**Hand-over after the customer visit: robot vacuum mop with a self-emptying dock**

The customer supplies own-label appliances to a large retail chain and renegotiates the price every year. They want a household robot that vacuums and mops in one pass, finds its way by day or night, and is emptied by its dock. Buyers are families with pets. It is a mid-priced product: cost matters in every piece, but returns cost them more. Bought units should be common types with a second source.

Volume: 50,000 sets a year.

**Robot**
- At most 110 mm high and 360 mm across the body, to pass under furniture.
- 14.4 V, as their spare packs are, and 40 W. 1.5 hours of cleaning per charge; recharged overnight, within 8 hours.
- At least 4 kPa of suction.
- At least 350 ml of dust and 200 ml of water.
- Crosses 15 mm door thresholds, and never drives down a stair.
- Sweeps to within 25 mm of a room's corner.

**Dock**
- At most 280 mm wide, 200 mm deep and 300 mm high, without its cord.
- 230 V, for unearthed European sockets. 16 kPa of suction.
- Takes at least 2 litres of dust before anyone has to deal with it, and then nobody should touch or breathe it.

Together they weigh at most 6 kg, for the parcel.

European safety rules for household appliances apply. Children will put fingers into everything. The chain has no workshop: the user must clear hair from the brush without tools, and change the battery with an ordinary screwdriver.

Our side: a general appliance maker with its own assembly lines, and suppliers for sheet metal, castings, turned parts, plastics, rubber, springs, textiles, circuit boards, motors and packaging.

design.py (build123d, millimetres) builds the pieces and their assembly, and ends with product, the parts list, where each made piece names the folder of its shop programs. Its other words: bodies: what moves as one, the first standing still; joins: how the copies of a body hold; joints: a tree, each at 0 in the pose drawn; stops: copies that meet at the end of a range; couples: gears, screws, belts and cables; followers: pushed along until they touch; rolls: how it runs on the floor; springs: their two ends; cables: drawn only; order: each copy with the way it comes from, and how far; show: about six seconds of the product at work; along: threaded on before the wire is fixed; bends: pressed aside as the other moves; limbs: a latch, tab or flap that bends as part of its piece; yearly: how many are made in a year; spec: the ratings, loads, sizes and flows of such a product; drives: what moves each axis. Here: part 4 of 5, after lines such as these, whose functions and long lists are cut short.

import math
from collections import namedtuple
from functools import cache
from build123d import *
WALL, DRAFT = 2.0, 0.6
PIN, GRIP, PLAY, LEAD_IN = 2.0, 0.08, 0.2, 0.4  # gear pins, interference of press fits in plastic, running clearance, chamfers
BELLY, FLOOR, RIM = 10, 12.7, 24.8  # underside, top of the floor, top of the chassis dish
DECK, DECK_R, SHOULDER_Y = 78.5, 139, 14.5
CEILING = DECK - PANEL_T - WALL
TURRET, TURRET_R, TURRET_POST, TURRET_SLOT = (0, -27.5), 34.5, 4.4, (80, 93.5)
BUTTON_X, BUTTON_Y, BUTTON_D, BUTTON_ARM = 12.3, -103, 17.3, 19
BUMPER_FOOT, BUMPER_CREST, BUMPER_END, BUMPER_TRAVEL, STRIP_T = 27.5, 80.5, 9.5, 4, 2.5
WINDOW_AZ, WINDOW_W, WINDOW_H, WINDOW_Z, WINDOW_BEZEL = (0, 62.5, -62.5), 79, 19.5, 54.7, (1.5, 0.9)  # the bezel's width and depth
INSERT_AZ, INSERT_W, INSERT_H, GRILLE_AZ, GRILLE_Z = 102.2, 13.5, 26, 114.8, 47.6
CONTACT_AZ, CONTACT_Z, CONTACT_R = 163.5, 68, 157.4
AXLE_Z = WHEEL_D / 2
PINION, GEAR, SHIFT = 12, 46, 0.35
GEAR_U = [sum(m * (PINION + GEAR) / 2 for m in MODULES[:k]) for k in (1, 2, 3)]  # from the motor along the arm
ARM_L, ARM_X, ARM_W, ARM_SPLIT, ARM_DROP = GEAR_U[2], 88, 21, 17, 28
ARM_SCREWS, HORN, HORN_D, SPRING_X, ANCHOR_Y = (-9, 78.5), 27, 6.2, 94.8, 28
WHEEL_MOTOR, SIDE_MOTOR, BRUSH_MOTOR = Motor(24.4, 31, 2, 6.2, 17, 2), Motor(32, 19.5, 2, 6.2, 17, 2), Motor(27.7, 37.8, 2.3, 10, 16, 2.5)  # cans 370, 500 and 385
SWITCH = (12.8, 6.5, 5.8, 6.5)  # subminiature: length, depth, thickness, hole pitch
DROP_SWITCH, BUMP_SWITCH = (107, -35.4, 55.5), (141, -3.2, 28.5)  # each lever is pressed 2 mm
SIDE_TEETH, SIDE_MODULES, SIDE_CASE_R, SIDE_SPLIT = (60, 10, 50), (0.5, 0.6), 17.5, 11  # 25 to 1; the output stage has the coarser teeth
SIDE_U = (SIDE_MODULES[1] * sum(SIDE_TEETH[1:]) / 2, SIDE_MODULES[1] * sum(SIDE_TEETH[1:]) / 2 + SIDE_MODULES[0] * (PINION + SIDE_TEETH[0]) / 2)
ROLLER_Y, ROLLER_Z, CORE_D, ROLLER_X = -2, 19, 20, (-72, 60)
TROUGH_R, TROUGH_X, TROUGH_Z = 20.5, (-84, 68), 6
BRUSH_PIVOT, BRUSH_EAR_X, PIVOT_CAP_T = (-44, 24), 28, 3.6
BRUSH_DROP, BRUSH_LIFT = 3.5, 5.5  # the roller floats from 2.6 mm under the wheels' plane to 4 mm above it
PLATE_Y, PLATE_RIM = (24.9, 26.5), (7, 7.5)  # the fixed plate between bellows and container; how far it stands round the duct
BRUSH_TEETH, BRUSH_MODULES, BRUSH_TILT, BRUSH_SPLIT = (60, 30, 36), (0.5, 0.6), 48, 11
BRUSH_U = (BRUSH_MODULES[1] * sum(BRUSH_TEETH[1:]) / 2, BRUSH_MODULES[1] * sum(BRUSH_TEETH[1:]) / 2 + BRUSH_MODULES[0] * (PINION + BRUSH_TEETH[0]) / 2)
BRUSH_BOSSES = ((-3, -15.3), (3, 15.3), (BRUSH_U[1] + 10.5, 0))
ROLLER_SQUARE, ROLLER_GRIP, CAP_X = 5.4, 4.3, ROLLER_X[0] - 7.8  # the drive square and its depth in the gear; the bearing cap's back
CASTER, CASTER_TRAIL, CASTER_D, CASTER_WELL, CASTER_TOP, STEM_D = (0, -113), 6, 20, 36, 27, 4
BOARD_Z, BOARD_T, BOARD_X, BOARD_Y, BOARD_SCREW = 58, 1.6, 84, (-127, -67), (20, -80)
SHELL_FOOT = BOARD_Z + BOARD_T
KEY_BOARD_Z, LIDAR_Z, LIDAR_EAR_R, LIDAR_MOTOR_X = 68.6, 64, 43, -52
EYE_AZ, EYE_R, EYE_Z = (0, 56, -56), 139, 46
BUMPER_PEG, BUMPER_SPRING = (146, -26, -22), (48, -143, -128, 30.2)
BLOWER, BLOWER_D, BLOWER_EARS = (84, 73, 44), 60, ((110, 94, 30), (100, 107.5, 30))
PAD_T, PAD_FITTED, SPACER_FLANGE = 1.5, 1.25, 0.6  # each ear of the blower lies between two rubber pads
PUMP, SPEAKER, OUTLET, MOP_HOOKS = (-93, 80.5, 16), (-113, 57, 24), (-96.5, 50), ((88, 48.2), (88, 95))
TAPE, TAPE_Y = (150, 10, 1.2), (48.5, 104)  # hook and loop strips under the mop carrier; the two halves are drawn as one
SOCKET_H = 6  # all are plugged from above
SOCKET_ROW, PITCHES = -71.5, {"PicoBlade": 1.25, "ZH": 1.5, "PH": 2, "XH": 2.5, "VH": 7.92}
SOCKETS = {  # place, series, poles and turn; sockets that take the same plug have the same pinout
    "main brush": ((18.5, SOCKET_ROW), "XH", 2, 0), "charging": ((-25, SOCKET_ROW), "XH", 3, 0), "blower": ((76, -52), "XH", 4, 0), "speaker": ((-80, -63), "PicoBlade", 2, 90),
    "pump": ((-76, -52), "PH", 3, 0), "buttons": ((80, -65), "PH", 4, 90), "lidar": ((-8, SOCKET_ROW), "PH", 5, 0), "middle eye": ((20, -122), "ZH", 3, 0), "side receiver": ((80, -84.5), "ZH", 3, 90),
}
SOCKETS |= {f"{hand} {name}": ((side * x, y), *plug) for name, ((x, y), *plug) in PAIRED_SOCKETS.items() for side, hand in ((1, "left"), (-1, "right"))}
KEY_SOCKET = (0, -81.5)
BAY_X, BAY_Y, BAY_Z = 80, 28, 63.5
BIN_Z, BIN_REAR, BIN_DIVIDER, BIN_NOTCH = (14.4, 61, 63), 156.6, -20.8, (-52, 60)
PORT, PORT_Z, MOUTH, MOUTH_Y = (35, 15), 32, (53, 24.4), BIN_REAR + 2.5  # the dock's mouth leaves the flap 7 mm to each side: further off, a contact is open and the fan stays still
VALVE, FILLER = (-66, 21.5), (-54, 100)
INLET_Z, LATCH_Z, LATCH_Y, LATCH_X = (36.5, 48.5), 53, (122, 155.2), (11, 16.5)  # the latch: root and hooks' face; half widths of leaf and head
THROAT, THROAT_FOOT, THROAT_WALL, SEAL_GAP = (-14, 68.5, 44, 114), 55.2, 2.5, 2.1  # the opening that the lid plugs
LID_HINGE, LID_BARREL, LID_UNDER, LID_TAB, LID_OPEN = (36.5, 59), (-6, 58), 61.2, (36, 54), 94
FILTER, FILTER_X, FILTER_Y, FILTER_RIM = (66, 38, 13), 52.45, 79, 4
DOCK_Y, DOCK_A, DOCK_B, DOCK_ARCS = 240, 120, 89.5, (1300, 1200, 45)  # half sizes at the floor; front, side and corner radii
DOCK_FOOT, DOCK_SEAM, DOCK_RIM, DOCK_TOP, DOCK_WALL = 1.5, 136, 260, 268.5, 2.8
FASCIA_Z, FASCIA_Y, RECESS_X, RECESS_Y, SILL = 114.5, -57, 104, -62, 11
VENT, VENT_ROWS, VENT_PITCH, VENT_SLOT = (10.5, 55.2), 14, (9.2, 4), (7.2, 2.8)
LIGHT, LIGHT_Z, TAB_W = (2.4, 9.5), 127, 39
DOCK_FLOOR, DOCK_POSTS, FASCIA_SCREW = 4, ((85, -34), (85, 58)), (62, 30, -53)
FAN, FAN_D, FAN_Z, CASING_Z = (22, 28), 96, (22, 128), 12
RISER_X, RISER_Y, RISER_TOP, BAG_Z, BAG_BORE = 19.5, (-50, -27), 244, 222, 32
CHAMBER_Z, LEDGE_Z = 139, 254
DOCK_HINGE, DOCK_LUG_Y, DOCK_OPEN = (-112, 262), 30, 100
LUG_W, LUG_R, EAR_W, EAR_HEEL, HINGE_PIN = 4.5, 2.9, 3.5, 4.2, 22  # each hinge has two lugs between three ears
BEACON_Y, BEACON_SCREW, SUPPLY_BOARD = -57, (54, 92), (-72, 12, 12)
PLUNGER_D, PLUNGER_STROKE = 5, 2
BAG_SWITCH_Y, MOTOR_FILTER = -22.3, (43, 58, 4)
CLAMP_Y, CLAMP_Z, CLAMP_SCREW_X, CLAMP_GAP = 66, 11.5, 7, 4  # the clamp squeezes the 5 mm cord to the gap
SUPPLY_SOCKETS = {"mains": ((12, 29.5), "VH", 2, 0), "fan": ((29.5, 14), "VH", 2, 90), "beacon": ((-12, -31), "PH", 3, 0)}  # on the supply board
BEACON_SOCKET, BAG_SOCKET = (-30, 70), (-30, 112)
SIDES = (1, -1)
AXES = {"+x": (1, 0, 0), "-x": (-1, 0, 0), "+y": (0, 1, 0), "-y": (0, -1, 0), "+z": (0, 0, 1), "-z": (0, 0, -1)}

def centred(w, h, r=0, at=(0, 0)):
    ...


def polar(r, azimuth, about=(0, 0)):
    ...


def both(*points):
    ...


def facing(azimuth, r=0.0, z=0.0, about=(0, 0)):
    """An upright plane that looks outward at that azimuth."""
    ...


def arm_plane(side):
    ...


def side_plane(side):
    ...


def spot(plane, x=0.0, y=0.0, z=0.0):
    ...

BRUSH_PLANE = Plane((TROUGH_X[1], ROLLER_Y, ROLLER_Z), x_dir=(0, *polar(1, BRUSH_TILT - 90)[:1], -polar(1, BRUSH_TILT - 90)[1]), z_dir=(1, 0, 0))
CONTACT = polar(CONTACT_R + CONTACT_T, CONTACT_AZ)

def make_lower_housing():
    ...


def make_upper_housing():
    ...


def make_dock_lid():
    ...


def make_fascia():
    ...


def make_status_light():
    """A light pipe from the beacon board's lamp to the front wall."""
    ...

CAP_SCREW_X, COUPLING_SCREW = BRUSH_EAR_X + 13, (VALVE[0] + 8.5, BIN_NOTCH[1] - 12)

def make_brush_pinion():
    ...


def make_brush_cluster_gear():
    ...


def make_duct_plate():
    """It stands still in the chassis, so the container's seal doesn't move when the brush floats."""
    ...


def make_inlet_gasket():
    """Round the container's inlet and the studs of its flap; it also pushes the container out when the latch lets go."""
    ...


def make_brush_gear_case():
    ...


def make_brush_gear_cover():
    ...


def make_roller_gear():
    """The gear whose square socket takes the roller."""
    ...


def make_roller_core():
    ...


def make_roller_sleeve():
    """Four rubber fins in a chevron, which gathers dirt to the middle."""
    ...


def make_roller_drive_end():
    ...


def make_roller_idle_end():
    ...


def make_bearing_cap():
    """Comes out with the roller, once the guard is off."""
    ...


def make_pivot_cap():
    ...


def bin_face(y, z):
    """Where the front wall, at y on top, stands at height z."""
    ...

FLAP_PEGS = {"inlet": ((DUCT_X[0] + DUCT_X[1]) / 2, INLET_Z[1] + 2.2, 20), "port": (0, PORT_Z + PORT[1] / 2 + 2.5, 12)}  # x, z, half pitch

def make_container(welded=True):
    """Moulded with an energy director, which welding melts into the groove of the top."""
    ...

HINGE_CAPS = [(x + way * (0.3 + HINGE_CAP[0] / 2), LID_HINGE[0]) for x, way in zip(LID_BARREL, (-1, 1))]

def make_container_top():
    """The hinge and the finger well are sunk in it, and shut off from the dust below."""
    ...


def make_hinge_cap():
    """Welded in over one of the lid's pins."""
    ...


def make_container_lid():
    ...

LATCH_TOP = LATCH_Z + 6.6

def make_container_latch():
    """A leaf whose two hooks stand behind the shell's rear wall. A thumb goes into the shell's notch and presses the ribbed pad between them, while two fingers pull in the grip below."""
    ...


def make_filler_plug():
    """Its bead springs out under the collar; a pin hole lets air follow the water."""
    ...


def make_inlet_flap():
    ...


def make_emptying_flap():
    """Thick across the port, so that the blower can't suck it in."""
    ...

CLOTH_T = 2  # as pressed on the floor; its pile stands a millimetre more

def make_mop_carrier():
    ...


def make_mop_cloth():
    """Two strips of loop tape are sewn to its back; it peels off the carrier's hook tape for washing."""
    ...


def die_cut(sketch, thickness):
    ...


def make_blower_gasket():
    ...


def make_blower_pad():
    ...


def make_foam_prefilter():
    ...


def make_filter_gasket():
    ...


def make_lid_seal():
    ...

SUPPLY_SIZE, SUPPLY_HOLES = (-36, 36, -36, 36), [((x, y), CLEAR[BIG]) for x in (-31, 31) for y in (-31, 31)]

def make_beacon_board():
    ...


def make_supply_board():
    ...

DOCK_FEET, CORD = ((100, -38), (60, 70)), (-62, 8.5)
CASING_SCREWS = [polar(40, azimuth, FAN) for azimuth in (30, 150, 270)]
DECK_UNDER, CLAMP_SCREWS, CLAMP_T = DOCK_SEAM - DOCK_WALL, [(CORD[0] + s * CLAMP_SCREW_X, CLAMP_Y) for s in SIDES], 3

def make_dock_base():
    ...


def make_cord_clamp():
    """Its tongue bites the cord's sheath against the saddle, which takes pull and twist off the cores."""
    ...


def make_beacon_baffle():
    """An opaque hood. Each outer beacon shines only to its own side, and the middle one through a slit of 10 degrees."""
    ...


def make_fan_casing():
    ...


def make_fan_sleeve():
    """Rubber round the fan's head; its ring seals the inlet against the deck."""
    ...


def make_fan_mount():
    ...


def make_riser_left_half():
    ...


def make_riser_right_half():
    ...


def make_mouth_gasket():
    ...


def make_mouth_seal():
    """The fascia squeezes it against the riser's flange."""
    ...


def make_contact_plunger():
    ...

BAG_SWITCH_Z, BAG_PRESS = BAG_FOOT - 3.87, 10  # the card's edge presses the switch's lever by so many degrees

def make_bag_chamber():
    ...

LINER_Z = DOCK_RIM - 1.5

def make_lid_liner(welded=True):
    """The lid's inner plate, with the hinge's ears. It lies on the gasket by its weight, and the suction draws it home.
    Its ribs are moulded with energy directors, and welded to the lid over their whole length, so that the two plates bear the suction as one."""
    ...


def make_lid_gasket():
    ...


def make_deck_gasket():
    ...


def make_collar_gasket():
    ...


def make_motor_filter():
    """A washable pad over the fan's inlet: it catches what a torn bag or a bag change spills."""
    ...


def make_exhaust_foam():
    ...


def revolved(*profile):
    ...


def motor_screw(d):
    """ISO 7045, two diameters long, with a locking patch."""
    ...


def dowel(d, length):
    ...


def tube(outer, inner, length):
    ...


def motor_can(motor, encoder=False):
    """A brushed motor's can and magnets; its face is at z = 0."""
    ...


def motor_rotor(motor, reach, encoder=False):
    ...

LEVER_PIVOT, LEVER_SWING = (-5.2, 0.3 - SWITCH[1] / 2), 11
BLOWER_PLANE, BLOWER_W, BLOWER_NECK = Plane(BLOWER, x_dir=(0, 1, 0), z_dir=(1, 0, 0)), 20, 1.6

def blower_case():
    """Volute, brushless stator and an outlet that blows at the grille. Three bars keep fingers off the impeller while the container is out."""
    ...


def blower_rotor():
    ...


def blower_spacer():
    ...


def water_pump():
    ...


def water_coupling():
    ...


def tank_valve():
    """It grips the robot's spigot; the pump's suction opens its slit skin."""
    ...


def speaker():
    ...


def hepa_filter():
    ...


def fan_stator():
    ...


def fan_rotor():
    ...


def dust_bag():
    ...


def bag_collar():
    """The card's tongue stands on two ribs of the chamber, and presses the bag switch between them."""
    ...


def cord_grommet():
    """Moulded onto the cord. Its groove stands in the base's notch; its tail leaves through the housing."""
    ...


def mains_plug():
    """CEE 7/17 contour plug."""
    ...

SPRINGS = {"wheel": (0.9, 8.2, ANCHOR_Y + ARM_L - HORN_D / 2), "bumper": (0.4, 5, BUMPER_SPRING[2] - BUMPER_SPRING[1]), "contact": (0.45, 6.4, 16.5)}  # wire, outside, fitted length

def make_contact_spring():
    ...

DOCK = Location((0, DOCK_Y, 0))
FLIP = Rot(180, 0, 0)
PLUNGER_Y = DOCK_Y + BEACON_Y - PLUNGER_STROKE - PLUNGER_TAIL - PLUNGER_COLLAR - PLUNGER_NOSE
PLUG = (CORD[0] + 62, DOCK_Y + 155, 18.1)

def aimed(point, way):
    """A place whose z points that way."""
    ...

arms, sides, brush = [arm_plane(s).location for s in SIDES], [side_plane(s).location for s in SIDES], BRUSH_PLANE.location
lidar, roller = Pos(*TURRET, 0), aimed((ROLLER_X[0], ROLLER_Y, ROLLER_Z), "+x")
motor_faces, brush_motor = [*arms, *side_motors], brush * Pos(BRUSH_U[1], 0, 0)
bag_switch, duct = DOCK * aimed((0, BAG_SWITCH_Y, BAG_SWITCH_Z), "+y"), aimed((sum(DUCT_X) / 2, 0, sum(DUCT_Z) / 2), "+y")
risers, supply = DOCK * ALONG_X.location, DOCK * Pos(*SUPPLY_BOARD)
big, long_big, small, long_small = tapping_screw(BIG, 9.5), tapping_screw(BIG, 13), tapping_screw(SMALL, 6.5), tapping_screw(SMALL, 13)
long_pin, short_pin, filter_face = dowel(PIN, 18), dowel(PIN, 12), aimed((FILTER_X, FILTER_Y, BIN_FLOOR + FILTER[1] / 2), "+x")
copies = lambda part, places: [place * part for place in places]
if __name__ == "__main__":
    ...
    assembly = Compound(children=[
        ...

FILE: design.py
        duct * Pos(0, 0, PLATE_Y[0]) * make_duct_plate(),  # Duct plate
        duct * Pos(0, -1.3, PLATE_Y[1]) * make_inlet_gasket(),  # Inlet gasket
        brush * make_brush_gear_case(),  # Brush gear case
        brush * make_brush_gear_cover(),  # Brush gear cover
        *copies(small, [brush * Pos(*p, -WALL) * FLIP for p in BRUSH_BOSSES[:2]] + [brush * Pos(*p, BRUSH_SPLIT + WALL) for p in BRUSH_BOSSES]),  # Brush case screw
        brush_motor * motor_can(BRUSH_MOTOR),  # Brush motor
        brush_motor * motor_rotor(BRUSH_MOTOR, 10.6),  # Brush motor rotor
        brush_motor * Pos(0, 0, 6.8) * make_brush_pinion(),  # Brush pinion
        *copies(motor_screw(BRUSH_MOTOR.thread), [brush_motor * Pos(0, s * BRUSH_MOTOR.pitch / 2, WALL) for s in SIDES]),  # Brush motor screw
        brush * Pos(BRUSH_U[0], 0, 10.4) * FLIP * make_brush_cluster_gear(),  # Brush cluster gear
        brush * make_roller_gear(),  # Roller gear
        roller * make_roller_core(),  # Roller core
        roller * make_roller_sleeve(),  # Roller sleeve
        brush * Pos(0, 0, ROLLER_X[1] - TROUGH_X[1]) * make_roller_drive_end(),  # Roller drive end
        roller * FLIP * make_roller_idle_end(),  # Roller idle end
        roller * Pos(0, 0, -6.2) * dowel(3, 10),  # Roller pin
        roller * Pos(0, 0, -6.2) * tube(4.3, 3, 3),  # Roller bearing inner ring
        roller * Pos(0, 0, -6.2) * tube(7, 4.7, 3),  # Roller bearing outer ring
        roller * Pos(0, 0, CAP_X - ROLLER_X[0]) * make_bearing_cap(),  # Bearing cap
        *copies(make_pivot_cap(), [Pos(s * CAP_SCREW_X, *BRUSH_PIVOT) * Rot(0, 0, 90 * s) for s in SIDES]),  # Pivot cap
        *copies(big, [Pos(s * CAP_SCREW_X, BRUSH_PIVOT[0], BRUSH_PIVOT[1] + PIVOT_CAP_T) for s in SIDES]),  # Pivot screw
        BLOWER_PLANE.location * blower_case(),  # Blower
        BLOWER_PLANE.location * blower_rotor(),  # Blower impeller
        BLOWER_PLANE.location * Pos(0, 0, -BLOWER_NECK - 4) * make_blower_gasket(),  # Blower gasket
        *copies(make_blower_pad(), [Pos(x, y, z + rise) for rise in (-PAD_T, 2) for x, y, z in BLOWER_EARS]),  # Blower pad
        *copies(blower_spacer(), [Pos(*p) for p in BLOWER_EARS]),  # Blower spacer
        *copies(long_big, [Pos(x, y, z + 2 + PAD_FITTED + SPACER_FLANGE) for x, y, z in BLOWER_EARS]),  # Blower screw
        Pos(*PUMP) * water_pump(),  # Water pump
        Pos(VALVE[0], BIN_NOTCH[1], VALVE[1]) * water_coupling(),  # Water coupling
        *copies(small, [Pos(PUMP[0] - 11, PUMP[1] + y, PUMP[2] + 9.6) for y in (-8, 12)] + [Pos(*COUPLING_SCREW, VALVE[1] + 4.6)]),  # Pump screw
        Pos(*SPEAKER) * speaker(),  # Speaker
        Location() * make_container(),  # Container
        Location() * make_container_top(),  # Container top
        Location() * make_container_lid(),  # Container lid
        Pos(0, 0, THROAT_FOOT + 1) * make_lid_seal(),  # Lid seal
        *copies(make_hinge_cap(), [Pos(*p, BIN_Z[2]) * Rot(0, 0, turn) for p, turn in zip(HINGE_CAPS, (0, 180))]),  # Hinge cap
        Location() * make_container_latch(),  # Container latch
        Pos(*FILLER, BIN_Z[2] - 0.2) * make_filler_plug(),  # Filler plug
        facing(180, bin_face(BAY_Y + 2.2, FLAP_PEGS["inlet"][1]), FLAP_PEGS["inlet"][1], (FLAP_PEGS["inlet"][0], 0)).location * make_inlet_flap(),  # Inlet flap
        facing(180, BIN_REAR - 0.2, FLAP_PEGS["port"][1]).location * make_emptying_flap(),  # Emptying flap
        aimed((VALVE[0], bin_face(BIN_NOTCH[1], VALVE[1]), VALVE[1]), "+y") * tank_valve(),  # Tank valve
        filter_face * hepa_filter(),  # H12 filter
        filter_face * make_foam_prefilter(),  # Foam prefilter
        filter_face * Pos(0, 0, FILTER[2]) * make_filter_gasket(),  # Filter gasket
        Location() * make_mop_carrier(),  # Mop carrier
        *copies(die_cut(centred(*TAPE[:2]), TAPE[2]), [Pos(0, y, CLOTH_T) for y in TAPE_Y]),  # Hook and loop tape
        Location() * make_mop_cloth(),  # Mop cloth
        DOCK * make_dock_base(),  # Dock base
        *copies(revolved((0, -3), (4.2, -3), (5, 0), (0, 0)), [DOCK * Pos(*p, 3) for p in both(*DOCK_FEET)]),  # Dock foot
        DOCK * make_lower_housing(),  # Lower housing
        DOCK * make_upper_housing(),  # Upper housing
        DOCK * make_bag_chamber(),  # Bag chamber
        *copies(long_big, [DOCK * aimed((*p, DECK_UNDER - WALL), "-z") for p in both(*DOCK_POSTS)]),  # Housing screw
        DOCK * make_dock_lid(),  # Dock lid
        DOCK * make_lid_liner(),  # Lid liner
        DOCK * Pos(0, 0, LINER_Z - 3.5) * make_lid_gasket(),  # Lid gasket
        *copies(dowel(PIN, HINGE_PIN), [DOCK * aimed((DOCK_HINGE[0], s * DOCK_LUG_Y - HINGE_PIN / 2, DOCK_HINGE[1]), "+y") for s in SIDES]),  # Hinge pin
        DOCK * make_fascia(),  # Fascia
        *copies(big, [DOCK * aimed((x, y + WALL, z), "+y") for x, z, y in both(FASCIA_SCREW)]),  # Fascia screw
        DOCK * facing(0, z=LIGHT_Z).location * make_status_light(),  # Status light
        DOCK * aimed((0, RECESS_Y + WALL + 0.1, PORT_Z + 1.5), "+y") * make_mouth_seal(),  # Mouth seal
        aimed((0, MOUTH_Y, PORT_Z + 1.5), "-y") * make_mouth_gasket(),  # Mouth gasket
        *copies(make_contact_plunger(), [aimed(p, "+y") for p in both((CONTACT[0], PLUNGER_Y, CONTACT_Z))]),  # Contact plunger
        *copies(make_contact_spring(), [aimed(p, "-y") for p in both((CONTACT[0], DOCK_Y + BEACON_Y, CONTACT_Z))]),  # Contact spring
        DOCK * aimed((0, BEACON_Y + BOARD_T, 0), "-y") * make_beacon_board(),  # Beacon board
        *copies(small, [DOCK * aimed((x, BEACON_Y + BOARD_T, z), "+y") for x, z in both(BEACON_SCREW)]),  # Beacon screw
        DOCK * aimed((0, BEACON_Y, BEACON_SCREW[1]), "-y") * make_beacon_baffle(),  # Beacon baffle
        supply * make_supply_board(),  # Supply board
        *copies(big, [supply * Pos(*p, BOARD_T) for p, _ in SUPPLY_HOLES] + [DOCK * Pos(*p, CASING_Z + WALL) for p in CASING_SCREWS]),  # Base screw
        risers * make_riser_left_half(),  # Riser left half
        risers * make_riser_right_half(),  # Riser right half
        DOCK * make_fan_casing(),  # Fan casing
        DOCK * Pos(*FAN, 0) * make_fan_mount(),  # Fan mount
        DOCK * Pos(*FAN, 0) * make_fan_sleeve(),  # Fan sleeve
        DOCK * Pos(*FAN, 0) * fan_stator(),  # Dock fan motor
        DOCK * Pos(*FAN, 0) * fan_rotor(),  # Dock fan rotor
        DOCK * Pos(0, 0, DOCK_SEAM) * make_deck_gasket(),  # Deck gasket
        DOCK * aimed((0, RISER_Y[1], BAG_Z), "+y") * make_collar_gasket(),  # Collar gasket
        DOCK * aimed((107, VENT[0], DOCK_FLOOR + 42), "+x") * make_exhaust_foam(),  # Exhaust foam
        DOCK * Pos(*FAN, CHAMBER_Z + WALL) * make_motor_filter(),  # Motor filter
        DOCK * dust_bag(),  # Dust bag
        DOCK * bag_collar(),  # Bag collar
        DOCK * aimed((CORD[0], 78, CORD[1]), "+y") * cord_grommet(),  # Cord grommet
        DOCK * Pos(CORD[0], CLAMP_Y, CLAMP_Z) * make_cord_clamp(),  # Cord clamp
        *copies(big, [DOCK * Pos(*p, CLAMP_Z + CLAMP_T) for p in CLAMP_SCREWS]),  # Clamp screw
        aimed(PLUG, "+x") * mains_plug(),  # Mains plug
    ])


# ================================================================ product
WHITE, BLACK, GREY, DARK, IVORY = "white plastic", "black plastic", "grey plastic", "#121214 plastic", "#e8e4d8 plastic"
MADE = {
    ("ABS", WHITE): "Top shell, Centre panel, Turret guard, Bumper, Bumper strip, Container latch",
    ("PC-ABS V0", BLACK): "Chassis, Battery door",
    ("ABS", BLACK): "Wheel hub, Left wheel hood, Right wheel hood, Brush frame, Brush guard, Roller core, Roller drive end, Roller idle end, Bearing cap, Pivot cap, Mop carrier, Duct plate, Beacon baffle",
    ("PA6-GF30", BLACK): "Left wheel arm, Right wheel arm, Arm cover",
    ("PA6-GF30 V0", BLACK): "Cord clamp",
    ("ABS", "#55585c plastic"): "Container, Container top, Container lid, Hinge cap",
    ("ABS V0", WHITE): "Dock base, Lower housing, Upper housing, Dock lid",
    ("ABS", GREY): "Bag chamber, Lid liner",
    ("ABS V0", BLACK): "Fan casing, Riser left half, Riser right half",
    ("PC", DARK): "Bumper window, Side window, Rear window",
    ("PC V0", DARK): "Fascia",
    ("PC", "#e2e2e4 plastic"): "Button, Status light",
    ("acetal (POM)", IVORY): "First gear, Axle gear, Side cluster gear, Brush cluster gear",
    ("acetal (POM)", BLACK): "Caster fork, Rear skid, Side gear case, Side gear cover, Brush gear case, Brush gear cover",
    ("PA6", IVORY): "Motor pinion, Brush pinion, Second gear, Side output gear, Roller gear, Caster roller",
    ("TPE", "black rubber"): "Tyre, Roller sleeve, Bellows",
    ("TPU", "#6c6c6e rubber"): "Left side brush, Right side brush",
    ("silicone", "grey rubber"): "Filler plug, Inlet flap, Emptying flap",
    ("rubber EPDM", "black rubber"): "Fan mount, Fan sleeve, Blower pad, Scraper",
    ("foam", "dark grey foam"): "Blower gasket, Inlet gasket, Foam prefilter, Filter gasket, Lid seal, Mouth gasket, Mouth seal, Lid gasket, Deck gasket, Collar gasket, Motor filter, Exhaust foam",
    ("fabric", "light grey fabric"): "Mop cloth",
    ("aluminium 5052-H32", "aluminium"): "Turret cap",
    ("brass C260", "nickel"): "Charging strip, Contact plunger",
    ("cold-heading steel C10C", "zinc steel"): "Caster stem",
    ("stainless steel 304", "stainless steel"): "Wheel spring, Bumper spring",
    ("spring steel", "nickel"): "Contact spring",
    ("FR4", "green plastic"): "Main board, Button board, Beacon board, Supply board",
}
STANDARD = {
    "TAPPING 2.9x9.5": "Shell screw, Lidar screw, Door screw, Wheel screw, Hood screw, Gearbox screw, Pivot screw, Fascia screw, Base screw, Clamp screw",
    "TAPPING 2.9x13": "Housing screw, Blower screw",
    "TAPPING 2.2x6.5": "Sensor screw, Board screw, Arm screw, Side brush screw, Brush case screw, Pump screw, Beacon screw",
    "TAPPING 2.2x13": "Switch screw",
    "ISO7045 M2x4": "Motor screw", "ISO7045 M2.5x5": "Brush motor screw",
    "ISO2338 2x18": "Arm gear pin", "ISO2338 2x12": "Gear pin",
    "BEARING 683": "Roller bearing inner ring, Roller bearing outer ring",
    "DIN6799 3.2": "Caster clip",
    "FOOT 10x3": "Dock foot",
}
UNITS = {  # what is sold: its pieces, each with material, finish and grams
    "brushed DC motor 370, 12 V 6 W, with Hall encoder and suppression capacitors": {"Wheel motor": ("steel", "zinc steel", 38), "Wheel motor rotor": ("steel", "steel", 18)},
    "brushed DC motor 500, 12 V 2 W, with suppression capacitors": {"Side brush motor": ("steel", "zinc steel", 30), "Side brush motor rotor": ("steel", "steel", 13)},
    "brushed DC motor 385, 14.4 V 12 W, with suppression capacitors": {"Brush motor": ("steel", "zinc steel", 46), "Brush motor rotor": ("steel", "steel", 24)},
    "laser distance scanner 5 V 2 W, class 1, with belt motor and encoder": {"Lidar base": ("PC", BLACK, 85), "Lidar head": ("PC", "#d9531e plastic", 60), "Lidar motor pulley": ("acetal", BLACK, 3)},
    "round rubber belt 65 x 1.5": {"Lidar belt": ("rubber", "black rubber", 0.5)},
    "brushless blower motor 14.4 V 25 W with impeller and inlet guard, 5 kPa, with driver and Hall sensor": {"Blower": ("PBT", BLACK, 115), "Blower impeller": ("PBT", BLACK, 25)},
    "universal vacuum motor 230 V 650 W, class II, with fan, thermal cut-out and suppression": {"Dock fan motor": ("steel", "zinc steel", 470), "Dock fan rotor": ("steel", "steel", 230)},
    "subminiature microswitch with lever, 1 mm pretravel, 30 V 0.1 A": {"Microswitch": ("PBT", BLACK, 0.6), "Switch lever": ("stainless steel", "stainless steel", 0.1)},
    "infrared cliff sensor 3.3 V": {"Cliff sensor": ("PC", DARK, 2)},
    "infrared obstacle sensor 3.3 V": {"Obstacle sensor": ("PC", DARK, 3)},
    "infrared receiver 38 kHz 3.3 V": {"Dock receiver": ("PC", DARK, 1)},
    "lithium-ion battery pack 14.4 V 3.2 Ah, with protection board and thermistor": {"Battery pack": ("PVC", "#2a62b8 plastic", 205)},
    "blade connector for a board, 3 poles, 10 A": {"Battery connector": ("PBT", BLACK, 2)},
    "flanged spacer 4 x 4.5 for an M3 screw": {"Blower spacer": ("steel", "zinc steel", 0.4)},
    "silicone cross-slit valve for an 8 mm hole, opening at 3 kPa": {"Tank valve": ("silicone", "grey rubber", 0.3)},
    "diaphragm water pump 5 V 1 W": {"Water pump": ("PP", WHITE, 15)},
    "water coupling with check valve, 4 mm spigot": {"Water coupling": ("PP", WHITE, 2)},
    "loudspeaker 23 mm, 8 ohm 1 W": {"Speaker": ("steel", "black steel", 5)},
    "pleated H12 filter 66 x 38 x 13": {"H12 filter": ("PET", WHITE, 9)},
    "nylon bristle tuft 48 mm": {"Long bristle tuft": ("nylon bristles", "#2c2c2e plastic", 0.3)},
    "nylon bristle tuft 19 mm": {"Short bristle tuft": ("nylon bristles", "#2c2c2e plastic", 0.2)},
    "hook and loop tape 150 x 10, self-adhesive hook half and sew-on loop half": {"Hook and loop tape": ("nylon fabric", "black fabric", 0.9)},
    "nonwoven dust bag 3 L with card collar": {"Dust bag": ("fabric", "white fabric", 18), "Bag collar": ("card", "white card", 6)},
    "knurled pin 2x22, grooved along its length to ISO 8740": {"Hinge pin": ("steel", "zinc steel", 0.5)},
    "knurled pin 3x20, grooved at one end": {"Caster pin": ("stainless steel", "stainless steel", 1.1)},
    "knurled pin 3x10, grooved at one end": {"Roller pin": ("stainless steel", "stainless steel", 0.6)},
    "strain relief grommet, moulded onto the 5 mm cord": {"Cord grommet": ("PVC", WHITE, 1)},
    "contour plug CEE 7/17, 250 V 16 A": {"Mains plug": ("PVC", WHITE, 30)},
}
pieces = {name: {"folder": name.lower().replace(" ", "_"), "material": material, "finish": finish} for (material, finish), names in MADE.items() for name in names.split(", ")}
pieces |= {name: {"bought": size} for size, names in STANDARD.items() for name in names.split(", ")}
pieces |= {name: {"bought": unit, "material": material, "finish": finish, "grams": grams} for unit, parts in UNITS.items() for name, (material, finish, grams) in parts.items()}
for name, motor, pitch in (("Wheel motor", WHEEL_MOTOR, 0.4), ("Side brush motor", SIDE_MOTOR, 0.4), ("Brush motor", BRUSH_MOTOR, 0.45)):
    pieces[name]["threads"] = [{"male": False, "d": motor.thread, "pitch": pitch, "from": [0, s * motor.pitch / 2, 0], "to": [0, s * motor.pitch / 2, -3.6]} for s in SIDES]
for name in ("Charging strip", "Container", "Riser left half", "Lid liner"):
    pieces[name]["set"] = True


def one(names, number=1):
    """The copies of that number of several pieces."""
    return [f"{name}-{number}" for name in names.split(", ")]


def run(name, first, last):
    return [f"{name}-{k}" for k in range(first, last + 1)]


def hinge(name, on, at, axis, **more):
    return {"name": name, "type": "hinge", "on": on, "moves": name, "at": list(at), "axis": list(AXES[axis]), **more}


def slide(name, on, axis, travel, **more):
    return {"name": name, "type": "slide", "on": on, "moves": name, "axis": list(AXES[axis]), "range": list(travel), **more}

def gearing(follower, driver, teeth_, between):
    return {"follows": follower, "drive": driver, "ratio": -teeth_[1] / teeth_[0], "between": between}


def put(copies_, way="+z", travel=100):
    return {"put": [copies_] if isinstance(copies_, str) else copies_, "from": list(AXES.get(way, way)), "travel": travel}


def led_in(copies_, *path):
    return {"put": [copies_] if isinstance(copies_, str) else copies_, "path": [list(move) for move in path]}


def group(name, first, *steps):
    return {"group": name, "steps": [{"put": [first]}, *steps]}


SCREWS = {"Brush case screw": 5, "Housing screw": 4, "Hinge pin": 2, "Fascia screw": 2, "Beacon screw": 2, "Base screw": 7, "Clamp screw": 2, "Dock foot": 4}
every = lambda name: run(name, 1, SCREWS[name])
bodies = {
    "robot": ["Chassis-1"],
    "bumper": one("Bumper, Bumper strip") + run("Bumper window", 1, 3),
    "lidar": ["Lidar head-1"], "lidar motor": ["Lidar motor pulley-1"], "blower": ["Blower impeller-1"],
    "caster": one("Caster fork, Caster stem, Caster clip, Caster pin"), "caster roller": ["Caster roller-1"],
    "brush frame": one("Brush frame, Brush guard, Scraper, Brush gear case, Brush gear cover, Brush motor, Bearing cap, Roller bearing outer ring")
                   + every("Brush case screw") + run("Brush motor screw", 1, 2) + ["Gear pin-3"],
    "main brush": one("Roller gear, Roller core, Roller sleeve, Roller drive end, Roller idle end, Roller pin, Roller bearing inner ring"),
    "brush cluster": ["Brush cluster gear-1"], "brush rotor": one("Brush motor rotor, Brush pinion"),
    "container": one("Container, Container top, Container latch, Filler plug, Inlet flap, Emptying flap, Tank valve, H12 filter, Foam prefilter, Filter gasket") + run("Hinge cap", 1, 2),
    "container lid": one("Container lid, Lid seal"),
    "dock": one("Dock base, Lower housing, Upper housing, Bag chamber, Fascia, Status light, Mouth seal, Mouth gasket, Beacon board, Supply board, Riser left half, Riser right half, Fan casing, Fan mount, "
                "Fan sleeve, Dock fan motor, Deck gasket, Collar gasket, Exhaust foam, Motor filter, Beacon baffle, Cord grommet, Cord clamp, Mains plug") + run("Contact spring", 1, 2) + ["Microswitch-5"]
            + [copy for name in ("Dock foot", "Housing screw", "Hinge pin", "Fascia screw", "Beacon screw", "Base screw", "Clamp screw") for copy in every(name)],
    "dock lid": one("Dock lid, Lid liner, Lid gasket"), "dock fan": ["Dock fan rotor-1"], "bag": one("Dust bag, Bag collar"), "bag switch": ["Switch lever-5"],
}
JOINED = {
    "glue": "Centre panel/Top shell, Turret cap/Turret guard, Side window/Top shell, Dock receiver/Side window, Speaker/Chassis, Blower gasket/Blower, Bellows/Duct plate, Inlet gasket/Duct plate, Scraper/Brush guard, "
            "Filter gasket/H12 filter, Lid seal/Container lid, Mouth gasket/Fascia, Mouth seal/Fascia, Lid gasket/Lid liner, Collar gasket/Riser left half, Collar gasket/Riser right half, Deck gasket/Lower housing, "
            "Exhaust foam/Lower housing, Status light/Lower housing, Roller sleeve/Roller core, Roller drive end/Roller core, Roller idle end/Roller core",
    "weld": "Container top/Container, Riser right half/Riser left half, Lid liner/Dock lid, "  # ultrasonic, and unbroken: each seam has its energy director
            "Bumper strip/Bumper, Container latch/Container top",  # spot-welded with a studded horn
    "solder": "Battery connector/Main board",
    "press": "Caster stem/Caster fork, Caster pin/Caster fork, Roller pin/Roller idle end, Roller bearing inner ring/Roller pin, Roller bearing outer ring/Bearing cap, Brush pinion/Brush motor rotor, "
             "Foam prefilter/H12 filter, Fan mount/Fan casing, Fan sleeve/Dock fan motor, Beacon baffle/Beacon board, "
             "Filler plug/Container top, Inlet flap/Container, Emptying flap/Container, Tank valve/Container",  # these four also have a bead that springs out behind the wall
    "rests": "H12 filter/Container, Motor filter/Bag chamber",
    "snap": "Brush guard/Brush frame, Mop carrier/Chassis, Caster clip/Caster stem",
}
joins = [[*one(pair.replace("/", ", ")), how] for how, pairs in JOINED.items() for pair in pairs.split(", ")]
joins += [[window, "Bumper-1", "glue"] for window in run("Bumper window", 1, 3)] + [[foot, "Dock base-1", "glue"] for foot in every("Dock foot")] + [["Microswitch-5", "Bag chamber-1", "glue"]]
joins += [[pin, "Bag chamber-1", "press"] for pin in every("Hinge pin")] + [[cap, "Container top-1", "weld"] for cap in run("Hinge cap", 1, 2)]
joints = [
    slide("bumper", "robot", "+y", (0, BUMPER_TRAVEL)),  # struck at one side, it yaws about the other peg and presses one switch
    hinge("lidar", "robot", (*TURRET, LIDAR_Z), "+z"), hinge("lidar motor", "robot", (TURRET[0] + LIDAR_MOTOR_X, TURRET[1], LIDAR_Z), "+z"),
    hinge("blower", "robot", BLOWER, "+x"),
    hinge("caster", "robot", (*CASTER, CASTER_TOP), "+z"), hinge("caster roller", "caster", (0, CASTER[1] + CASTER_TRAIL, CASTER_D / 2), "+x"),
    hinge("brush frame", "robot", (0, *BRUSH_PIVOT), "+x", range=[-BRUSH_DROP, BRUSH_LIFT], lifted=True, holds_by="load"),  # the floor carries it, and it drops to its rests when the robot is lifted
    *(hinge(name, "brush frame", spot(BRUSH_PLANE, u), "+x") for name, u in zip(("main brush", "brush cluster", "brush rotor"), (0, *BRUSH_U))),
    slide("dock", "robot", "+y", (0, 300), comes_out=True, lifts_off=True),  # nothing joins the two: the dock stands, and the robot drives off
    slide("container", "robot", "+y", (0, 140), comes_out=True, after={"dock": 300, "latch": 5}),
    hinge("container lid", "container", (0, *LID_HINGE), "+x", range=[0, LID_OPEN], holds_by=one("Lid seal, Container top"), after={"dock": 300, "latch": 5, "container": 140}),
    hinge("dock lid", "dock", (DOCK_HINGE[0], DOCK_Y, DOCK_HINGE[1]), "-y", range=[0, DOCK_OPEN]),
    slide("bag", "dock", "+z", (0, 120), comes_out=True, holds_by="hand", after={"dock lid": DOCK_OPEN}),
    hinge("dock fan", "dock", (FAN[0], DOCK_Y + FAN[1], FAN_Z[0]), "+z"),
    hinge("bag switch", "dock", (LEVER_PIVOT[0], DOCK_Y + BAG_SWITCH_Y, BAG_SWITCH_Z - LEVER_PIVOT[1]), "+y", range=[-BAG_PRESS, LEVER_SWING - BAG_PRESS]),
]
stops = [
    {"joint": "bumper", "at": 0, "between": one("Bumper strip, Chassis")}, {"joint": "bumper", "at": BUMPER_TRAVEL, "between": one("Bumper strip, Chassis")},
    {"joint": "brush frame", "at": -BRUSH_DROP, "between": one("Brush frame, Chassis")}, {"joint": "brush frame", "at": BRUSH_LIFT, "between": one("Brush frame, Top shell")},
    {"joint": "container", "at": 0, "between": one("Container, Chassis")}, {"joint": "bag", "at": 0, "between": one("Bag collar, Bag chamber")},
    {"joint": "container lid", "at": 0, "between": one("Container lid, Container top")}, {"joint": "container lid", "at": LID_OPEN, "between": one("Container lid, Container top")},
    {"joint": "dock lid", "at": 0, "between": one("Lid gasket, Bag chamber")}, {"joint": "dock lid", "at": DOCK_OPEN, "between": one("Dock lid, Upper housing")},
]
couples = [
    gearing("brush cluster", "main brush", BRUSH_TEETH[1:], one("Brush cluster gear, Roller gear")),
    gearing("brush rotor", "brush cluster", (PINION, BRUSH_TEETH[0]), one("Brush pinion, Brush cluster gear")),
    {"follows": "lidar motor", "drive": "lidar", "between": one("Lidar motor pulley, Lidar head"), "belt": "Lidar belt-1"},
]
drives = [
    {"joint": "main brush", "by": one("Brush motor, Brush motor rotor"), "rated": 0.05, "peak": 0.15, "speed": 7200},
    {"joint": "lidar", "by": one("Lidar base, Lidar motor pulley"), "rated": 0.005, "peak": 0.015, "speed": 1980},
    {"joint": "blower", "by": one("Blower, Blower impeller"), "rated": 0.006, "peak": 0.012, "speed": 180000},
    {"joint": "dock fan", "by": one("Dock fan motor, Dock fan rotor"), "rated": 0.1, "peak": 0.3, "speed": 210000},
]
springs, followers, modules = [], [{"joint": "bag switch", "between": ["Switch lever-5", "Bag collar-1"], "toward": -1}], []
for n, (side, hand) in enumerate(zip(SIDES, ("left", "right")), 1):
    arm, hood, brush_hub = (f"{hand.title()} {name}-1" for name in ("wheel arm", "wheel hood", "side brush"))
    pair = lambda name, before=0: run(name, before + 2 * n - 1, before + 2 * n)
    outward, inward = ("+x", "-x")[::side]
    wheel_train, side_train = [f"{hand} {name}" for name in ("wheel rotor", "first gear", "second gear", "wheel")], [f"{hand} {name}" for name in ("side brush", "side cluster", "side rotor")]
    wheel_gears, tufts = one("Motor pinion, First gear, Second gear, Axle gear", n), one("Long bristle tuft, Short bristle tuft", n)
    bodies |= {
        f"{hand} arm": [arm, *one("Arm cover, Wheel motor", n), *pair("Arm screw"), *pair("Motor screw"), *pair("Arm gear pin")],
        wheel_train[0]: one("Wheel motor rotor, Motor pinion", n), wheel_train[1]: [wheel_gears[1]], wheel_train[2]: [wheel_gears[2]], wheel_train[3]: one("Axle gear, Wheel hub, Tyre, Wheel screw", n),
        side_train[0]: [brush_hub, *tufts, *one("Side output gear, Side brush screw", n)], side_train[1]: [f"Side cluster gear-{n}"], side_train[2]: [f"Side brush motor rotor-{n}", f"Motor pinion-{n + 2}"],
        f"{hand} contact": [f"Contact plunger-{n}"],
    }
    joins += [[brush_hub, tuft, "overmould"] for tuft in tufts]
    joins += [[*one("Motor pinion, Wheel motor rotor", n), "press"], [*bodies[side_train[2]], "press"], [*one("Tyre, Wheel hub", n), "overmould"],
              [f"Charging strip-{n}", "Top shell-1", "stake"]]  # its two tabs are folded over
    joins += [[f"Rear skid-{n}", "Chassis-1", "press"], [f"Rear window-{n}", "Top shell-1", "glue"], [f"Dock receiver-{n + 1}", f"Rear window-{n}", "glue"], [f"Hook and loop tape-{n}", "Mop carrier-1", "glue"], [f"Hook and loop tape-{n}", "Mop cloth-1", "sew"]]
    joints += [hinge(f"{hand} arm", "robot", spot(arm_plane(side)), "-x", range=[0, ARM_DROP], lifted=True, holds_by="load"),  # the robot's own weight holds it up on its stop, against the spring
               slide(f"{hand} contact", "dock", "+y", (-PLUNGER_STROKE, PLUNGER_STROKE))]
    joints += [hinge(name, f"{hand} arm", spot(arm_plane(side), u, 0, ARM_W / 2), "+x") for name, u in zip(wheel_train, (0, *GEAR_U))]
    joints += [hinge(name, "robot", spot(side_plane(side), u, 0, WALL), "+z") for name, u in zip(side_train, (0, *SIDE_U))]
    stops += [{"joint": f"{hand} arm", "at": angle, "between": [arm, hood]} for angle in (0, ARM_DROP)]
    stops += [{"joint": f"{hand} contact", "at": way * PLUNGER_STROKE, "between": [f"Contact plunger-{n}", stop]} for way, stop in zip(SIDES, one("Beacon board, Fascia"))]
    couples += [gearing(wheel_train[k], wheel_train[k + 1], (PINION, GEAR), wheel_gears[k:k + 2]) for k in (2, 1, 0)]
    couples += [gearing(side_train[1], side_train[0], SIDE_TEETH[1:], one("Side cluster gear, Side output gear", n)),
                gearing(side_train[2], side_train[1], (PINION, SIDE_TEETH[0]), [f"Motor pinion-{n + 2}", f"Side cluster gear-{n}"])]
    drives += [{"joint": wheel_train[3], "by": one("Wheel motor, Wheel motor rotor", n), "rated": 0.1, "peak": 0.4, "speed": 510},
               {"joint": side_train[0], "by": one("Side brush motor, Side brush motor rotor", n), "rated": 0.025, "peak": 0.08, "speed": 1190}]
    seat_x, front_y, rear_y, seat_z = BUMPER_SPRING
    springs += [
        {"copy": f"Wheel spring-{n}", "from": ["robot", [side * SPRING_X, ANCHOR_Y, AXLE_Z + HORN]], "to": [f"{hand} arm", [side * SPRING_X, HORN_D / 2 - ARM_L, AXLE_Z + HORN]]},
        {"copy": f"Bumper spring-{n}", "from": ["bumper", [side * seat_x, front_y, seat_z]], "to": ["robot", [side * seat_x, rear_y, seat_z]]},
        {"copy": f"Contact spring-{n}", "from": ["dock", [side * CONTACT[0], DOCK_Y + BEACON_Y, CONTACT_Z]], "to": [f"{hand} contact", [side * CONTACT[0], DOCK_Y + BEACON_Y - SPRINGS["contact"][2], CONTACT_Z]]},
    ]
    for name, number, (x, y, z), way, presser in ((f"{hand} drop switch", n, DROP_SWITCH, -side, arm), (f"{hand} bumper switch", n + 2, BUMP_SWITCH, side, "Bumper strip-1")):
        bodies[name] = [f"Switch lever-{number}"]
        joints += [hinge(name, "robot", (side * x + way * LEVER_PIVOT[0], y + LEVER_PIVOT[1], z + SWITCH[2] / 2), "+z" if way > 0 else "-z", range=[0, LEVER_SWING])]
        followers += [{"joint": name, "between": [f"Switch lever-{number}", presser], "toward": -1}]
    followers += [{"joint": f"{hand} contact", "between": one("Contact plunger, Charging strip", n), "toward": -1}]
    modules += [
        group(f"{hand} wheel", f"Wheel hub-{n}", {"put": [f"Tyre-{n}"], "in_place": "poured"}),  # injected round the hub
        group(f"{hand} wheel module", arm, put(pair("Arm gear pin"), outward), put(one("Wheel motor, Wheel motor rotor", n), inward), put(pair("Motor screw"), outward),
              *(put(copy, outward) for copy in (*wheel_gears, f"Arm cover-{n}", pair("Arm screw"), f"@{hand} wheel", f"Wheel screw-{n}"))),
        put(f"@{hand} wheel module"),
        group(f"{hand} side cover", f"Side gear cover-{n}", put(one("Side brush motor, Side brush motor rotor", n)), put(pair("Motor screw", 4), "-z"), put(f"Motor pinion-{n + 2}", "-z")),
        group(f"{hand} side gearbox", f"Side gear case-{n}", *map(put, (*one("Gear pin, Side output gear, Side cluster gear", n), f"@{hand} side cover"))),
        put(f"@{hand} side gearbox"), put(pair("Gearbox screw")),
        group(f"{hand} hood", hood, put(one("Microswitch, Switch lever", n), "-z"), put(f"Switch screw-{n}", "-z")),
        put(f"@{hand} hood"), put(run("Hood screw", 3 * n - 2, 3 * n)), put(f"Wheel spring-{n}"),
        {"group": f"{hand} side brush", "steps": [{"put": tufts}, {"put": [brush_hub], "in_place": "poured"}]},  # injected round the tufts
        put(f"@{hand} side brush", "-z"), put(f"Side brush screw-{n}", "-z"),
    ]

limbs = [{"name": "latch", "of": "Container latch-1", "box": [[-LATCH_X[1] - 1, LATCH_Y[0] + 9, LATCH_TOP - 3], [LATCH_X[1] + 1, LATCH_Y[1] + 3, BAY_Z + 3]],
          "at": [0, LATCH_Y[0] + 9, LATCH_TOP - 0.9], "axis": [-1, 0, 0], "range": [0, 5]}]
limbs += [{"name": f"{hand} button", "of": f"Button-{n}", "box": [[-10, -10, KEY_BOARD_Z], [10, BUTTON_ARM - 5, DECK + 1]],
           "at": [side * BUTTON_X, BUTTON_Y + BUTTON_ARM - 5, CEILING - 1], "axis": [1, 0, 0], "range": [0, 2.7]} for n, (side, hand) in enumerate(zip(SIDES, ("left", "right")), 1)]
limbs += [{"name": name.lower(), "of": f"{name}-1", "box": [[-32, -22, -2.5], [32, -2, 1.5]], "at": [FLAP_PEGS[opening][0], y, FLAP_PEGS[opening][1] - 2], "axis": [1, 0, 0], "range": [0, 60]}  # the air opens them
          for name, opening, y in (("Inlet flap", "inlet", BAY_Y + 2.9), ("Emptying flap", "port", BIN_REAR + 0.3))]

INTO_BRUSH_CASE = ("Brush pinion-1", "Gear pin-3", "Roller gear-1", "Brush cluster gear-1")
order = [
    {"put": ["Chassis-1"]},
    group("caster", "Caster fork-1", put("Caster stem-1", "-z"), put("Caster roller-1", "-z"), put("Caster pin-1", "+x")),
    put("@caster", "-z"), put("Caster clip-1", "-x", 15), put(run("Rear skid", 1, 2), "-z"),
    put(run("Cliff sensor", 1, 4) + run("Obstacle sensor", 1, 3)), put(run("Sensor screw", 1, 7)),
    *modules,
    group("brush gearbox", "Brush gear case-1", put(one("Brush motor, Brush motor rotor"), "-x"), put(run("Brush motor screw", 1, 2), "+x"), *(put(copy, "+x") for copy in INTO_BRUSH_CASE),
          put("Brush gear cover-1", "+x"), put(run("Brush case screw", 3, 5), "+x")),
    group("roller", "Roller core-1", put("Roller sleeve-1", "+x", 150), put("Roller drive end-1", "+x"), put("Roller idle end-1", "-x"), put("Roller pin-1", "-x"),
          put(one("Roller bearing inner ring, Roller bearing outer ring"), "-x"), put("Bearing cap-1", "-x")),
    group("guard", "Brush guard-1", put("Scraper-1", "-z")),
    group("brush module", "Brush frame-1", put("@brush gearbox", "+x"), put(run("Brush case screw", 1, 2), "-x", 170), *(put(copy, "+y") for copy in one("Bellows, Duct plate, Inlet gasket"))),
    put("@brush module"), led_in("Pivot cap-1", (0, 0, 5), (-18, 0, 0), (0, 0, 100)), put("Pivot cap-2"), put(run("Pivot screw", 1, 2)),
    led_in("@roller", (-ROLLER_GRIP - 0.3, 0, 0), (0, 0, -60)), put("@guard", "-z"),
    {"group": "blower", "steps": [{"put": one("Blower, Blower impeller")}, put("Blower gasket-1", "-x")]},
    put(run("Blower pad", 1, 2)), put("@blower"), put(run("Blower pad", 3, 4)), put(run("Blower spacer", 1, 2)), put(run("Blower screw", 1, 2)),
    put(one("Water pump, Water coupling, Speaker")), put(run("Pump screw", 1, 3)),
    *(put(one("Microswitch, Switch lever", n)) for n in (3, 4)), put(run("Switch screw", 3, 4)),
    group("bumper", "Bumper-1", *(put(window, (*polar(-1, azimuth), 0), 40) for window, azimuth in zip(run("Bumper window", 1, 3), WINDOW_AZ)), put("Bumper strip-1", "-z")),
    led_in("@bumper", (0, 0, 4), (0, -200, 0)),
    *(led_in(f"Bumper spring-{n}", (0, 0, 8), (-34 * side, 0, 0), (0, 22, 0), (0, 0, 70)) for n, side in enumerate(SIDES, 1)),
    group("main board", "Main board-1", put("Battery connector-1", "-z")), put("@main board"), put(run("Board screw", 1, 4)),
    {"group": "lidar", "steps": [{"put": one("Lidar base, Lidar head, Lidar motor pulley")}, {"put": ["Lidar belt-1"], "in_place": "wound"}]},  # stretched over both pulleys
    group("shell", "Top shell-1", put("Centre panel-1"), put("Turret guard-1", "-z"), put("Turret cap-1"), put("@lidar", "-z"), put(run("Lidar screw", 1, 4), "-z"),
          put(run("Button", 1, 2), "-z"), put("Button board-1", "-z"), put(run("Board screw", 5, 7), "-z"),
          *(led_in(copy, (-4, 0, 0), (0, 0, -60)) for copy in one("Side window, Dock receiver")),
          *(led_in(copy, (0, -5, 0), (0, 0, -60)) for copy in (*run("Rear window", 1, 2), *run("Dock receiver", 2, 3))),
          *(put(f"Charging strip-{n}", (*polar(1, side * CONTACT_AZ), 0), 20) for n, side in enumerate(SIDES, 1))),
    put("@shell"),  # it stands tipped up on its rear edge while its leads are plugged in; their loops then lie down beside the lidar
    put(run("Shell screw", 1, 8), "-z"),
    put("Battery pack-1", "-z"), put("Battery door-1", "-z"), put(run("Door screw", 1, 2), "-z"),
    group("filter", "H12 filter-1", put("Foam prefilter-1", "-x"), put("Filter gasket-1", "+x")),
    group("lid", "Container lid-1", put("Lid seal-1", "-z")),
    group("container", "Container-1", led_in("Inlet flap-1", (0, 8, 0), (0, 0, 60)), put("Emptying flap-1", "+y"), put("Tank valve-1", "-y"), put("Container top-1"),
          put("Container latch-1"), put("@filter"), put("@lid"), put(run("Hinge cap", 1, 2)), put("Filler plug-1")),
    put("@container", "+y", 150),
    group("cloth", "Mop cloth-1", put(run("Hook and loop tape", 1, 2))), group("mop", "Mop carrier-1", put("@cloth", "-z")), put("@mop", "-z"),
    group("beacon", "Beacon board-1", put("Beacon baffle-1", "-y")),
    group("fascia", "Fascia-1", put("Mouth seal-1", "+y"), put("Mouth gasket-1", "-y"), put(run("Contact plunger", 1, 2), "+y"), put(run("Contact spring", 1, 2), "+y"), put("@beacon", "+y"), put(every("Beacon screw"), "+y")),
    group("riser", "Riser left half-1", put("Riser right half-1", "-x")),
    {"group": "fan", "steps": [{"put": one("Dock fan motor, Dock fan rotor")}, put("Fan sleeve-1")]},
    group("lower housing", "Lower housing-1", led_in("Status light-1", (0, 6, 0), (0, 0, -140)), led_in("Exhaust foam-1", (-10, 0, 0), (0, 0, -100))),
    group("chamber", "Bag chamber-1", put(one("Microswitch, Switch lever", 5), travel=130), put("Motor filter-1", travel=130)),
    group("liner", "Lid liner-1", put("Lid gasket-1", "-z")),
    group("dock", "Dock base-1", put(every("Dock foot"), "-z"), put("@riser"), put("@fascia", "-y"), put(every("Fascia screw"), "+y", 40),
          put(one("Supply board, Fan casing")), put(every("Base screw"), travel=150), put("Fan mount-1", travel=150), put("@fan", travel=150),
          put(one("Cord grommet, Mains plug")), put("Cord clamp-1"), put(every("Clamp screw")), put("@lower housing", travel=260), put("Deck gasket-1", travel=130), put("Upper housing-1", travel=130),
          put("@chamber", travel=130), put(every("Housing screw"), "-z", 150), led_in("Collar gasket-1", (0, 10, 0), (0, 0, 70)), put(one("Dust bag, Bag collar"), travel=130),
          put("@liner"), *(led_in(f"Hinge pin-{n}", (0, -(HINGE_PIN + 2) * side, 0), (0, 0, 30)) for n, side in enumerate(SIDES, 1)), put("Dock lid-1")),  # the lid is welded to its liner first, and pinned while open
    put("@dock", "+y", 150),
]


def cable(d, finish, start, *way, end, on="robot", to=None):
    """A cord or tube from start = (point, direction) along points to end = (point, direction)."""
    points = [Vector(p) for p in (start[0], *way, end[0])]
    bearings = [((b - a).normalized() + (c - b).normalized()).normalized() for a, b, c in zip(points, points[1:], points[2:])]
    bearings = [Vector(AXES.get(start[1], start[1])), *bearings, Vector(AXES.get(end[1], end[1]))]
    through = [[on, [round(v, 1) for v in p], [round(v, 2) for v in bearing]] for p, bearing in zip(points, bearings)]
    through[-1][0] = to or on
    return {"d": d, "finish": finish, "through": through}


def loom(d, start, *way, end, colours=None, **bodies_):
    """Wires side by side like a ribbon, from start = (terminals, direction) to end = (terminals, direction)."""
    count, middle = len(start[0]), lambda tags: sum(map(Vector, tags), Vector()) / len(tags)
    spine, across = [middle(start[0]), *map(Vector, way), middle(end[0])], [Vector(start[0][0]) - Vector(start[0][-1])]
    for before, after in zip(spine, spine[2:]):
        bearing = (after - before).normalized()
        level = bearing.cross(Vector(0, 0, 1)) if abs(bearing.Z) < 0.8 else across[-1] - bearing * across[-1].dot(bearing)
        across.append(level.normalized() * math.copysign(d + 0.1, level.dot(across[-1])))
    tags = sorted(end[0], key=lambda tag: -across[-1].dot(Vector(tag)))
    return [cable(d, f"{colour} rubber", (pin, start[1]), *(p + step * ((count - 1) / 2 - k) for p, step in zip(spine[1:], across[1:])), end=(tag, end[1]), **bodies_)
            for k, (colour, pin, tag) in enumerate(zip(colours or (*("red", "yellow", "white", "green")[:count - 1], "black"), start[0], tags))]


def terminals(point, pitch=2.0, along="+x", count=2):
    return [Vector(point) + Vector(AXES[along]) * pitch * ((count - 1) / 2 - k) for k in range(count)]


def motor_tags(plane, motor):
    return [spot(plane, 0, side * (motor.d / 2 - 3), -motor.length - 2.5) for side in SIDES]


def pins(row, numbers, origin):
    place, series, poles, turn = row
    return [Vector(origin) + Vector(place) + Vector((n - (poles + 1) / 2) * PITCHES[series], 0).rotate(Axis.Z, turn) for n in numbers or range(1, poles + 1)]


def socket(name, *numbers):
    return pins(SOCKETS[name], numbers, (0, 0, SHELL_FOOT + SOCKET_H)), "+z"


def in_dock(x, y, z):
    return x, DOCK_Y + y, z


def supply_pins(name):
    return pins(SUPPLY_SOCKETS[name], (), in_dock(*SUPPLY_BOARD[:2], SUPPLY_BOARD[2] + BOARD_T + 8))


# Rails. The pack, 14.4 V, hangs on its 10 A blade connector, with the thermistor as third pole; a 10 A fuse follows on the main board. The drives take 7 A at their peak, and all together 7.6 A.
#   VBAT is the pack behind a power MOSFET, which the right button turns on and the controller holds; off, the pack gives 0.04 mA.
#   +5V, 2 A, is stepped down from VBAT or from the dock, so a flat robot wakes on its dock; +3V3, 0.8 A, comes from a linear regulator, and feeds the sensors through a ferrite.
#   Wheel motors, 1.2 A peak: a DRV8871 bridge each on VBAT; their Hall encoders on +3V3; left and right wheel sockets.
#   Main brush 2 A and side brushes 0.4 A each on VBAT, each with a shunt that reports a stall; pump 0.2 A and speaker on +5V: low-side MOSFETs with flywheel diodes; a socket each.
#   Blower, 1.8 A: VBAT, speed and tacho lines to its own driver; blower socket. Lidar, 0.4 A: +5V, and speed and serial lines to the navigation computer; lidar socket.
#   Cliff and obstacle sensors, drop and bumper switches, the three dock receivers, buttons: a controller input and a socket each, one wire to a contact.
#   A BQ24650 charges the pack at 0.6 A to 16.8 V and watches its thermistor, with no help from the controller.
#   There is no stop button: either top button, a cliff, a dropped wheel or a stall stops the drives.
# Dock. 230 V, 3 A, by the clamped cord to the supply board: fuse, then a 16 A relay and an inrush limiter to the fan motor; its 19 V, 1 A feed the beacon board and the contacts, and so the charging socket.
#   The fan's line runs through the bag switch, so without a bag the relay stays off.
SIGNAL, POWER, MAINS = 0.8, 1.4, ("brown", "blue")  # wires over their insulation
cord_end, beacon_back = in_dock(CORD[0], CLAMP_Y - 6, CORD[1]), BEACON_Y + BOARD_T + SOCKET_H
cables = [
    *loom(SIGNAL, socket("lidar", 1, 2, 3, 4), (-9, -67.5, 70.6), (-9, -63.8, 65), (-10, -61, 57), (-14, -52, 55), (-30, -44, 49), (-56, -38, 48), (-73, -28, 48), (-70, -12, 49), (-48, -9, 49), (-28, -20, 49.5), (-15, -34, 52),
          end=(terminals((-13, -42, LIDAR_Z - 4.5), 1.5, count=4), "+z")),
    *loom(SIGNAL, socket("buttons"), (79, -59, 70.4), (74, -40, 69), (76, -10, 68), (72, 12, 68), (56, 14, 68), (50, -6, 68), (52, -40, 69), (44, -68, 70), (24, -76, 73), (6, -73.5, 72.5),
          end=(terminals((KEY_SOCKET[0], KEY_SOCKET[1] + 2.5, KEY_BOARD_Z + BOARD_T + 1.5), 1, count=4), "-y")),
    *loom(POWER, socket("blower"), (78, -46, 72), (82, -20, 72.6), (92, 30, 72.3), (110, 61, 71), end=(terminals((BLOWER[0] + 26, BLOWER[1], BLOWER[2] + 13), count=4), "-z")),
    *loom(1.2, socket("main brush"), (21, -66, 71.4), (23.2, -60.4, 65.2), (22, -54, 57), (18, -43, 54),
          end=(motor_tags(Plane(BRUSH_PLANE.location * Pos(BRUSH_U[1], 0, 0)), BRUSH_MOTOR), "+x"), to="brush frame"),
    *loom(SIGNAL, socket("pump", 1, 3), (-77, -46, 71), (-82, -20, 72), (-88, 30, 72), (-96, 86, 52), (-94, 106.5, 31), end=(terminals((PUMP[0], PUMP[1] + 18, PUMP[2] + 7), 6), "-y")),
    *loom(SIGNAL, socket("speaker"), (-81.5, -58, 70.6), (-84, -40, 72), (-87, 0, 72.4), (-92, 28, 72.4), (-102, 42, 70), (-112, 54, 52), end=(terminals((*SPEAKER[:2], SPEAKER[2] + 6), 6), "-z")),
    *loom(SIGNAL, socket("middle eye"), (18, -125, 69.4), (13, -129, 67), (4, -133, 59), end=(terminals((0, -EYE_R - 4, EYE_Z + 11), count=3), "-y")),
    *loom(SIGNAL, socket("side receiver"), (85, -81, 71), (104, -66, 71.4), (120, -52, 69.6), (134, -44, 66), (136, -20, 64), (137, 10, 65), (146, 24, 64),
          end=(terminals((*polar(152.8, INSERT_AZ), GRILLE_Z + 4), 2, "+y", 3), "-z")),
    cable(3, "clear", ((VALVE[0] - 8, BIN_NOTCH[1] - 14, VALVE[1]), "-x"), end=((PUMP[0] + 3.5, PUMP[1] - 20, PUMP[2] + 5.5), "+y")),
    cable(3, "clear", ((PUMP[0] - 3.5, PUMP[1] - 20, PUMP[2] + 5.5), "-y"), end=((*OUTLET, BELLY + 1), "-z")),
    cable(5, "white rubber", ((PLUG[0] - 24, *PLUG[1:]), "-x"), (CORD[0] + 11, PLUG[1] - 12, 11), in_dock(CORD[0], 112, CORD[1]), in_dock(CORD[0], 100, CORD[1]), in_dock(CORD[0], 76, CORD[1]),
          end=(cord_end, "-y"), on="dock"),
    *loom(2, (terminals(cord_end, 2.2, "-x"), "-y"), in_dock(CORD[0], 54, 16), in_dock(CORD[0], 50, 31), end=(supply_pins("mains"), "-z"), colours=MAINS, on="dock"),

    *loom(2, (supply_pins("fan"), "+z"), in_dock(-45, 18, 42), in_dock(-56, 10, 56), in_dock(-68, 20, 58), in_dock(-60, 32, 50), in_dock(-42, 29, 40), in_dock(-30, FAN[1], 39),
          end=([in_dock(*polar(34, azimuth, FAN), 42) for azimuth in (262, 278)], "+x"), colours=MAINS, on="dock"),
    *loom(POWER, (supply_pins("beacon"), "+z"), in_dock(-74, -20, 52), in_dock(-44, -32, 68), end=(terminals(in_dock(BEACON_SOCKET[0], beacon_back, BEACON_SOCKET[1]), count=3), "-y"), on="dock"),
    *loom(SIGNAL, ([in_dock(x, BAG_SWITCH_Y, BAG_SWITCH_Z - SWITCH[1] / 2 - 3) for x in (-5, 0)], "-z"), in_dock(-3, -22.6, 131), in_dock(-10, -22, 122), in_dock(-36, -10, 110), in_dock(-52, 24, 96), in_dock(-74, 34, 86),
          in_dock(-92, 12, 82), in_dock(-80, -12, 90), in_dock(-56, -26, 102), in_dock(-35, -38, 111), end=(terminals(in_dock(BAG_SOCKET[0], beacon_back, BAG_SOCKET[1])), "-y"), on="dock"),
]
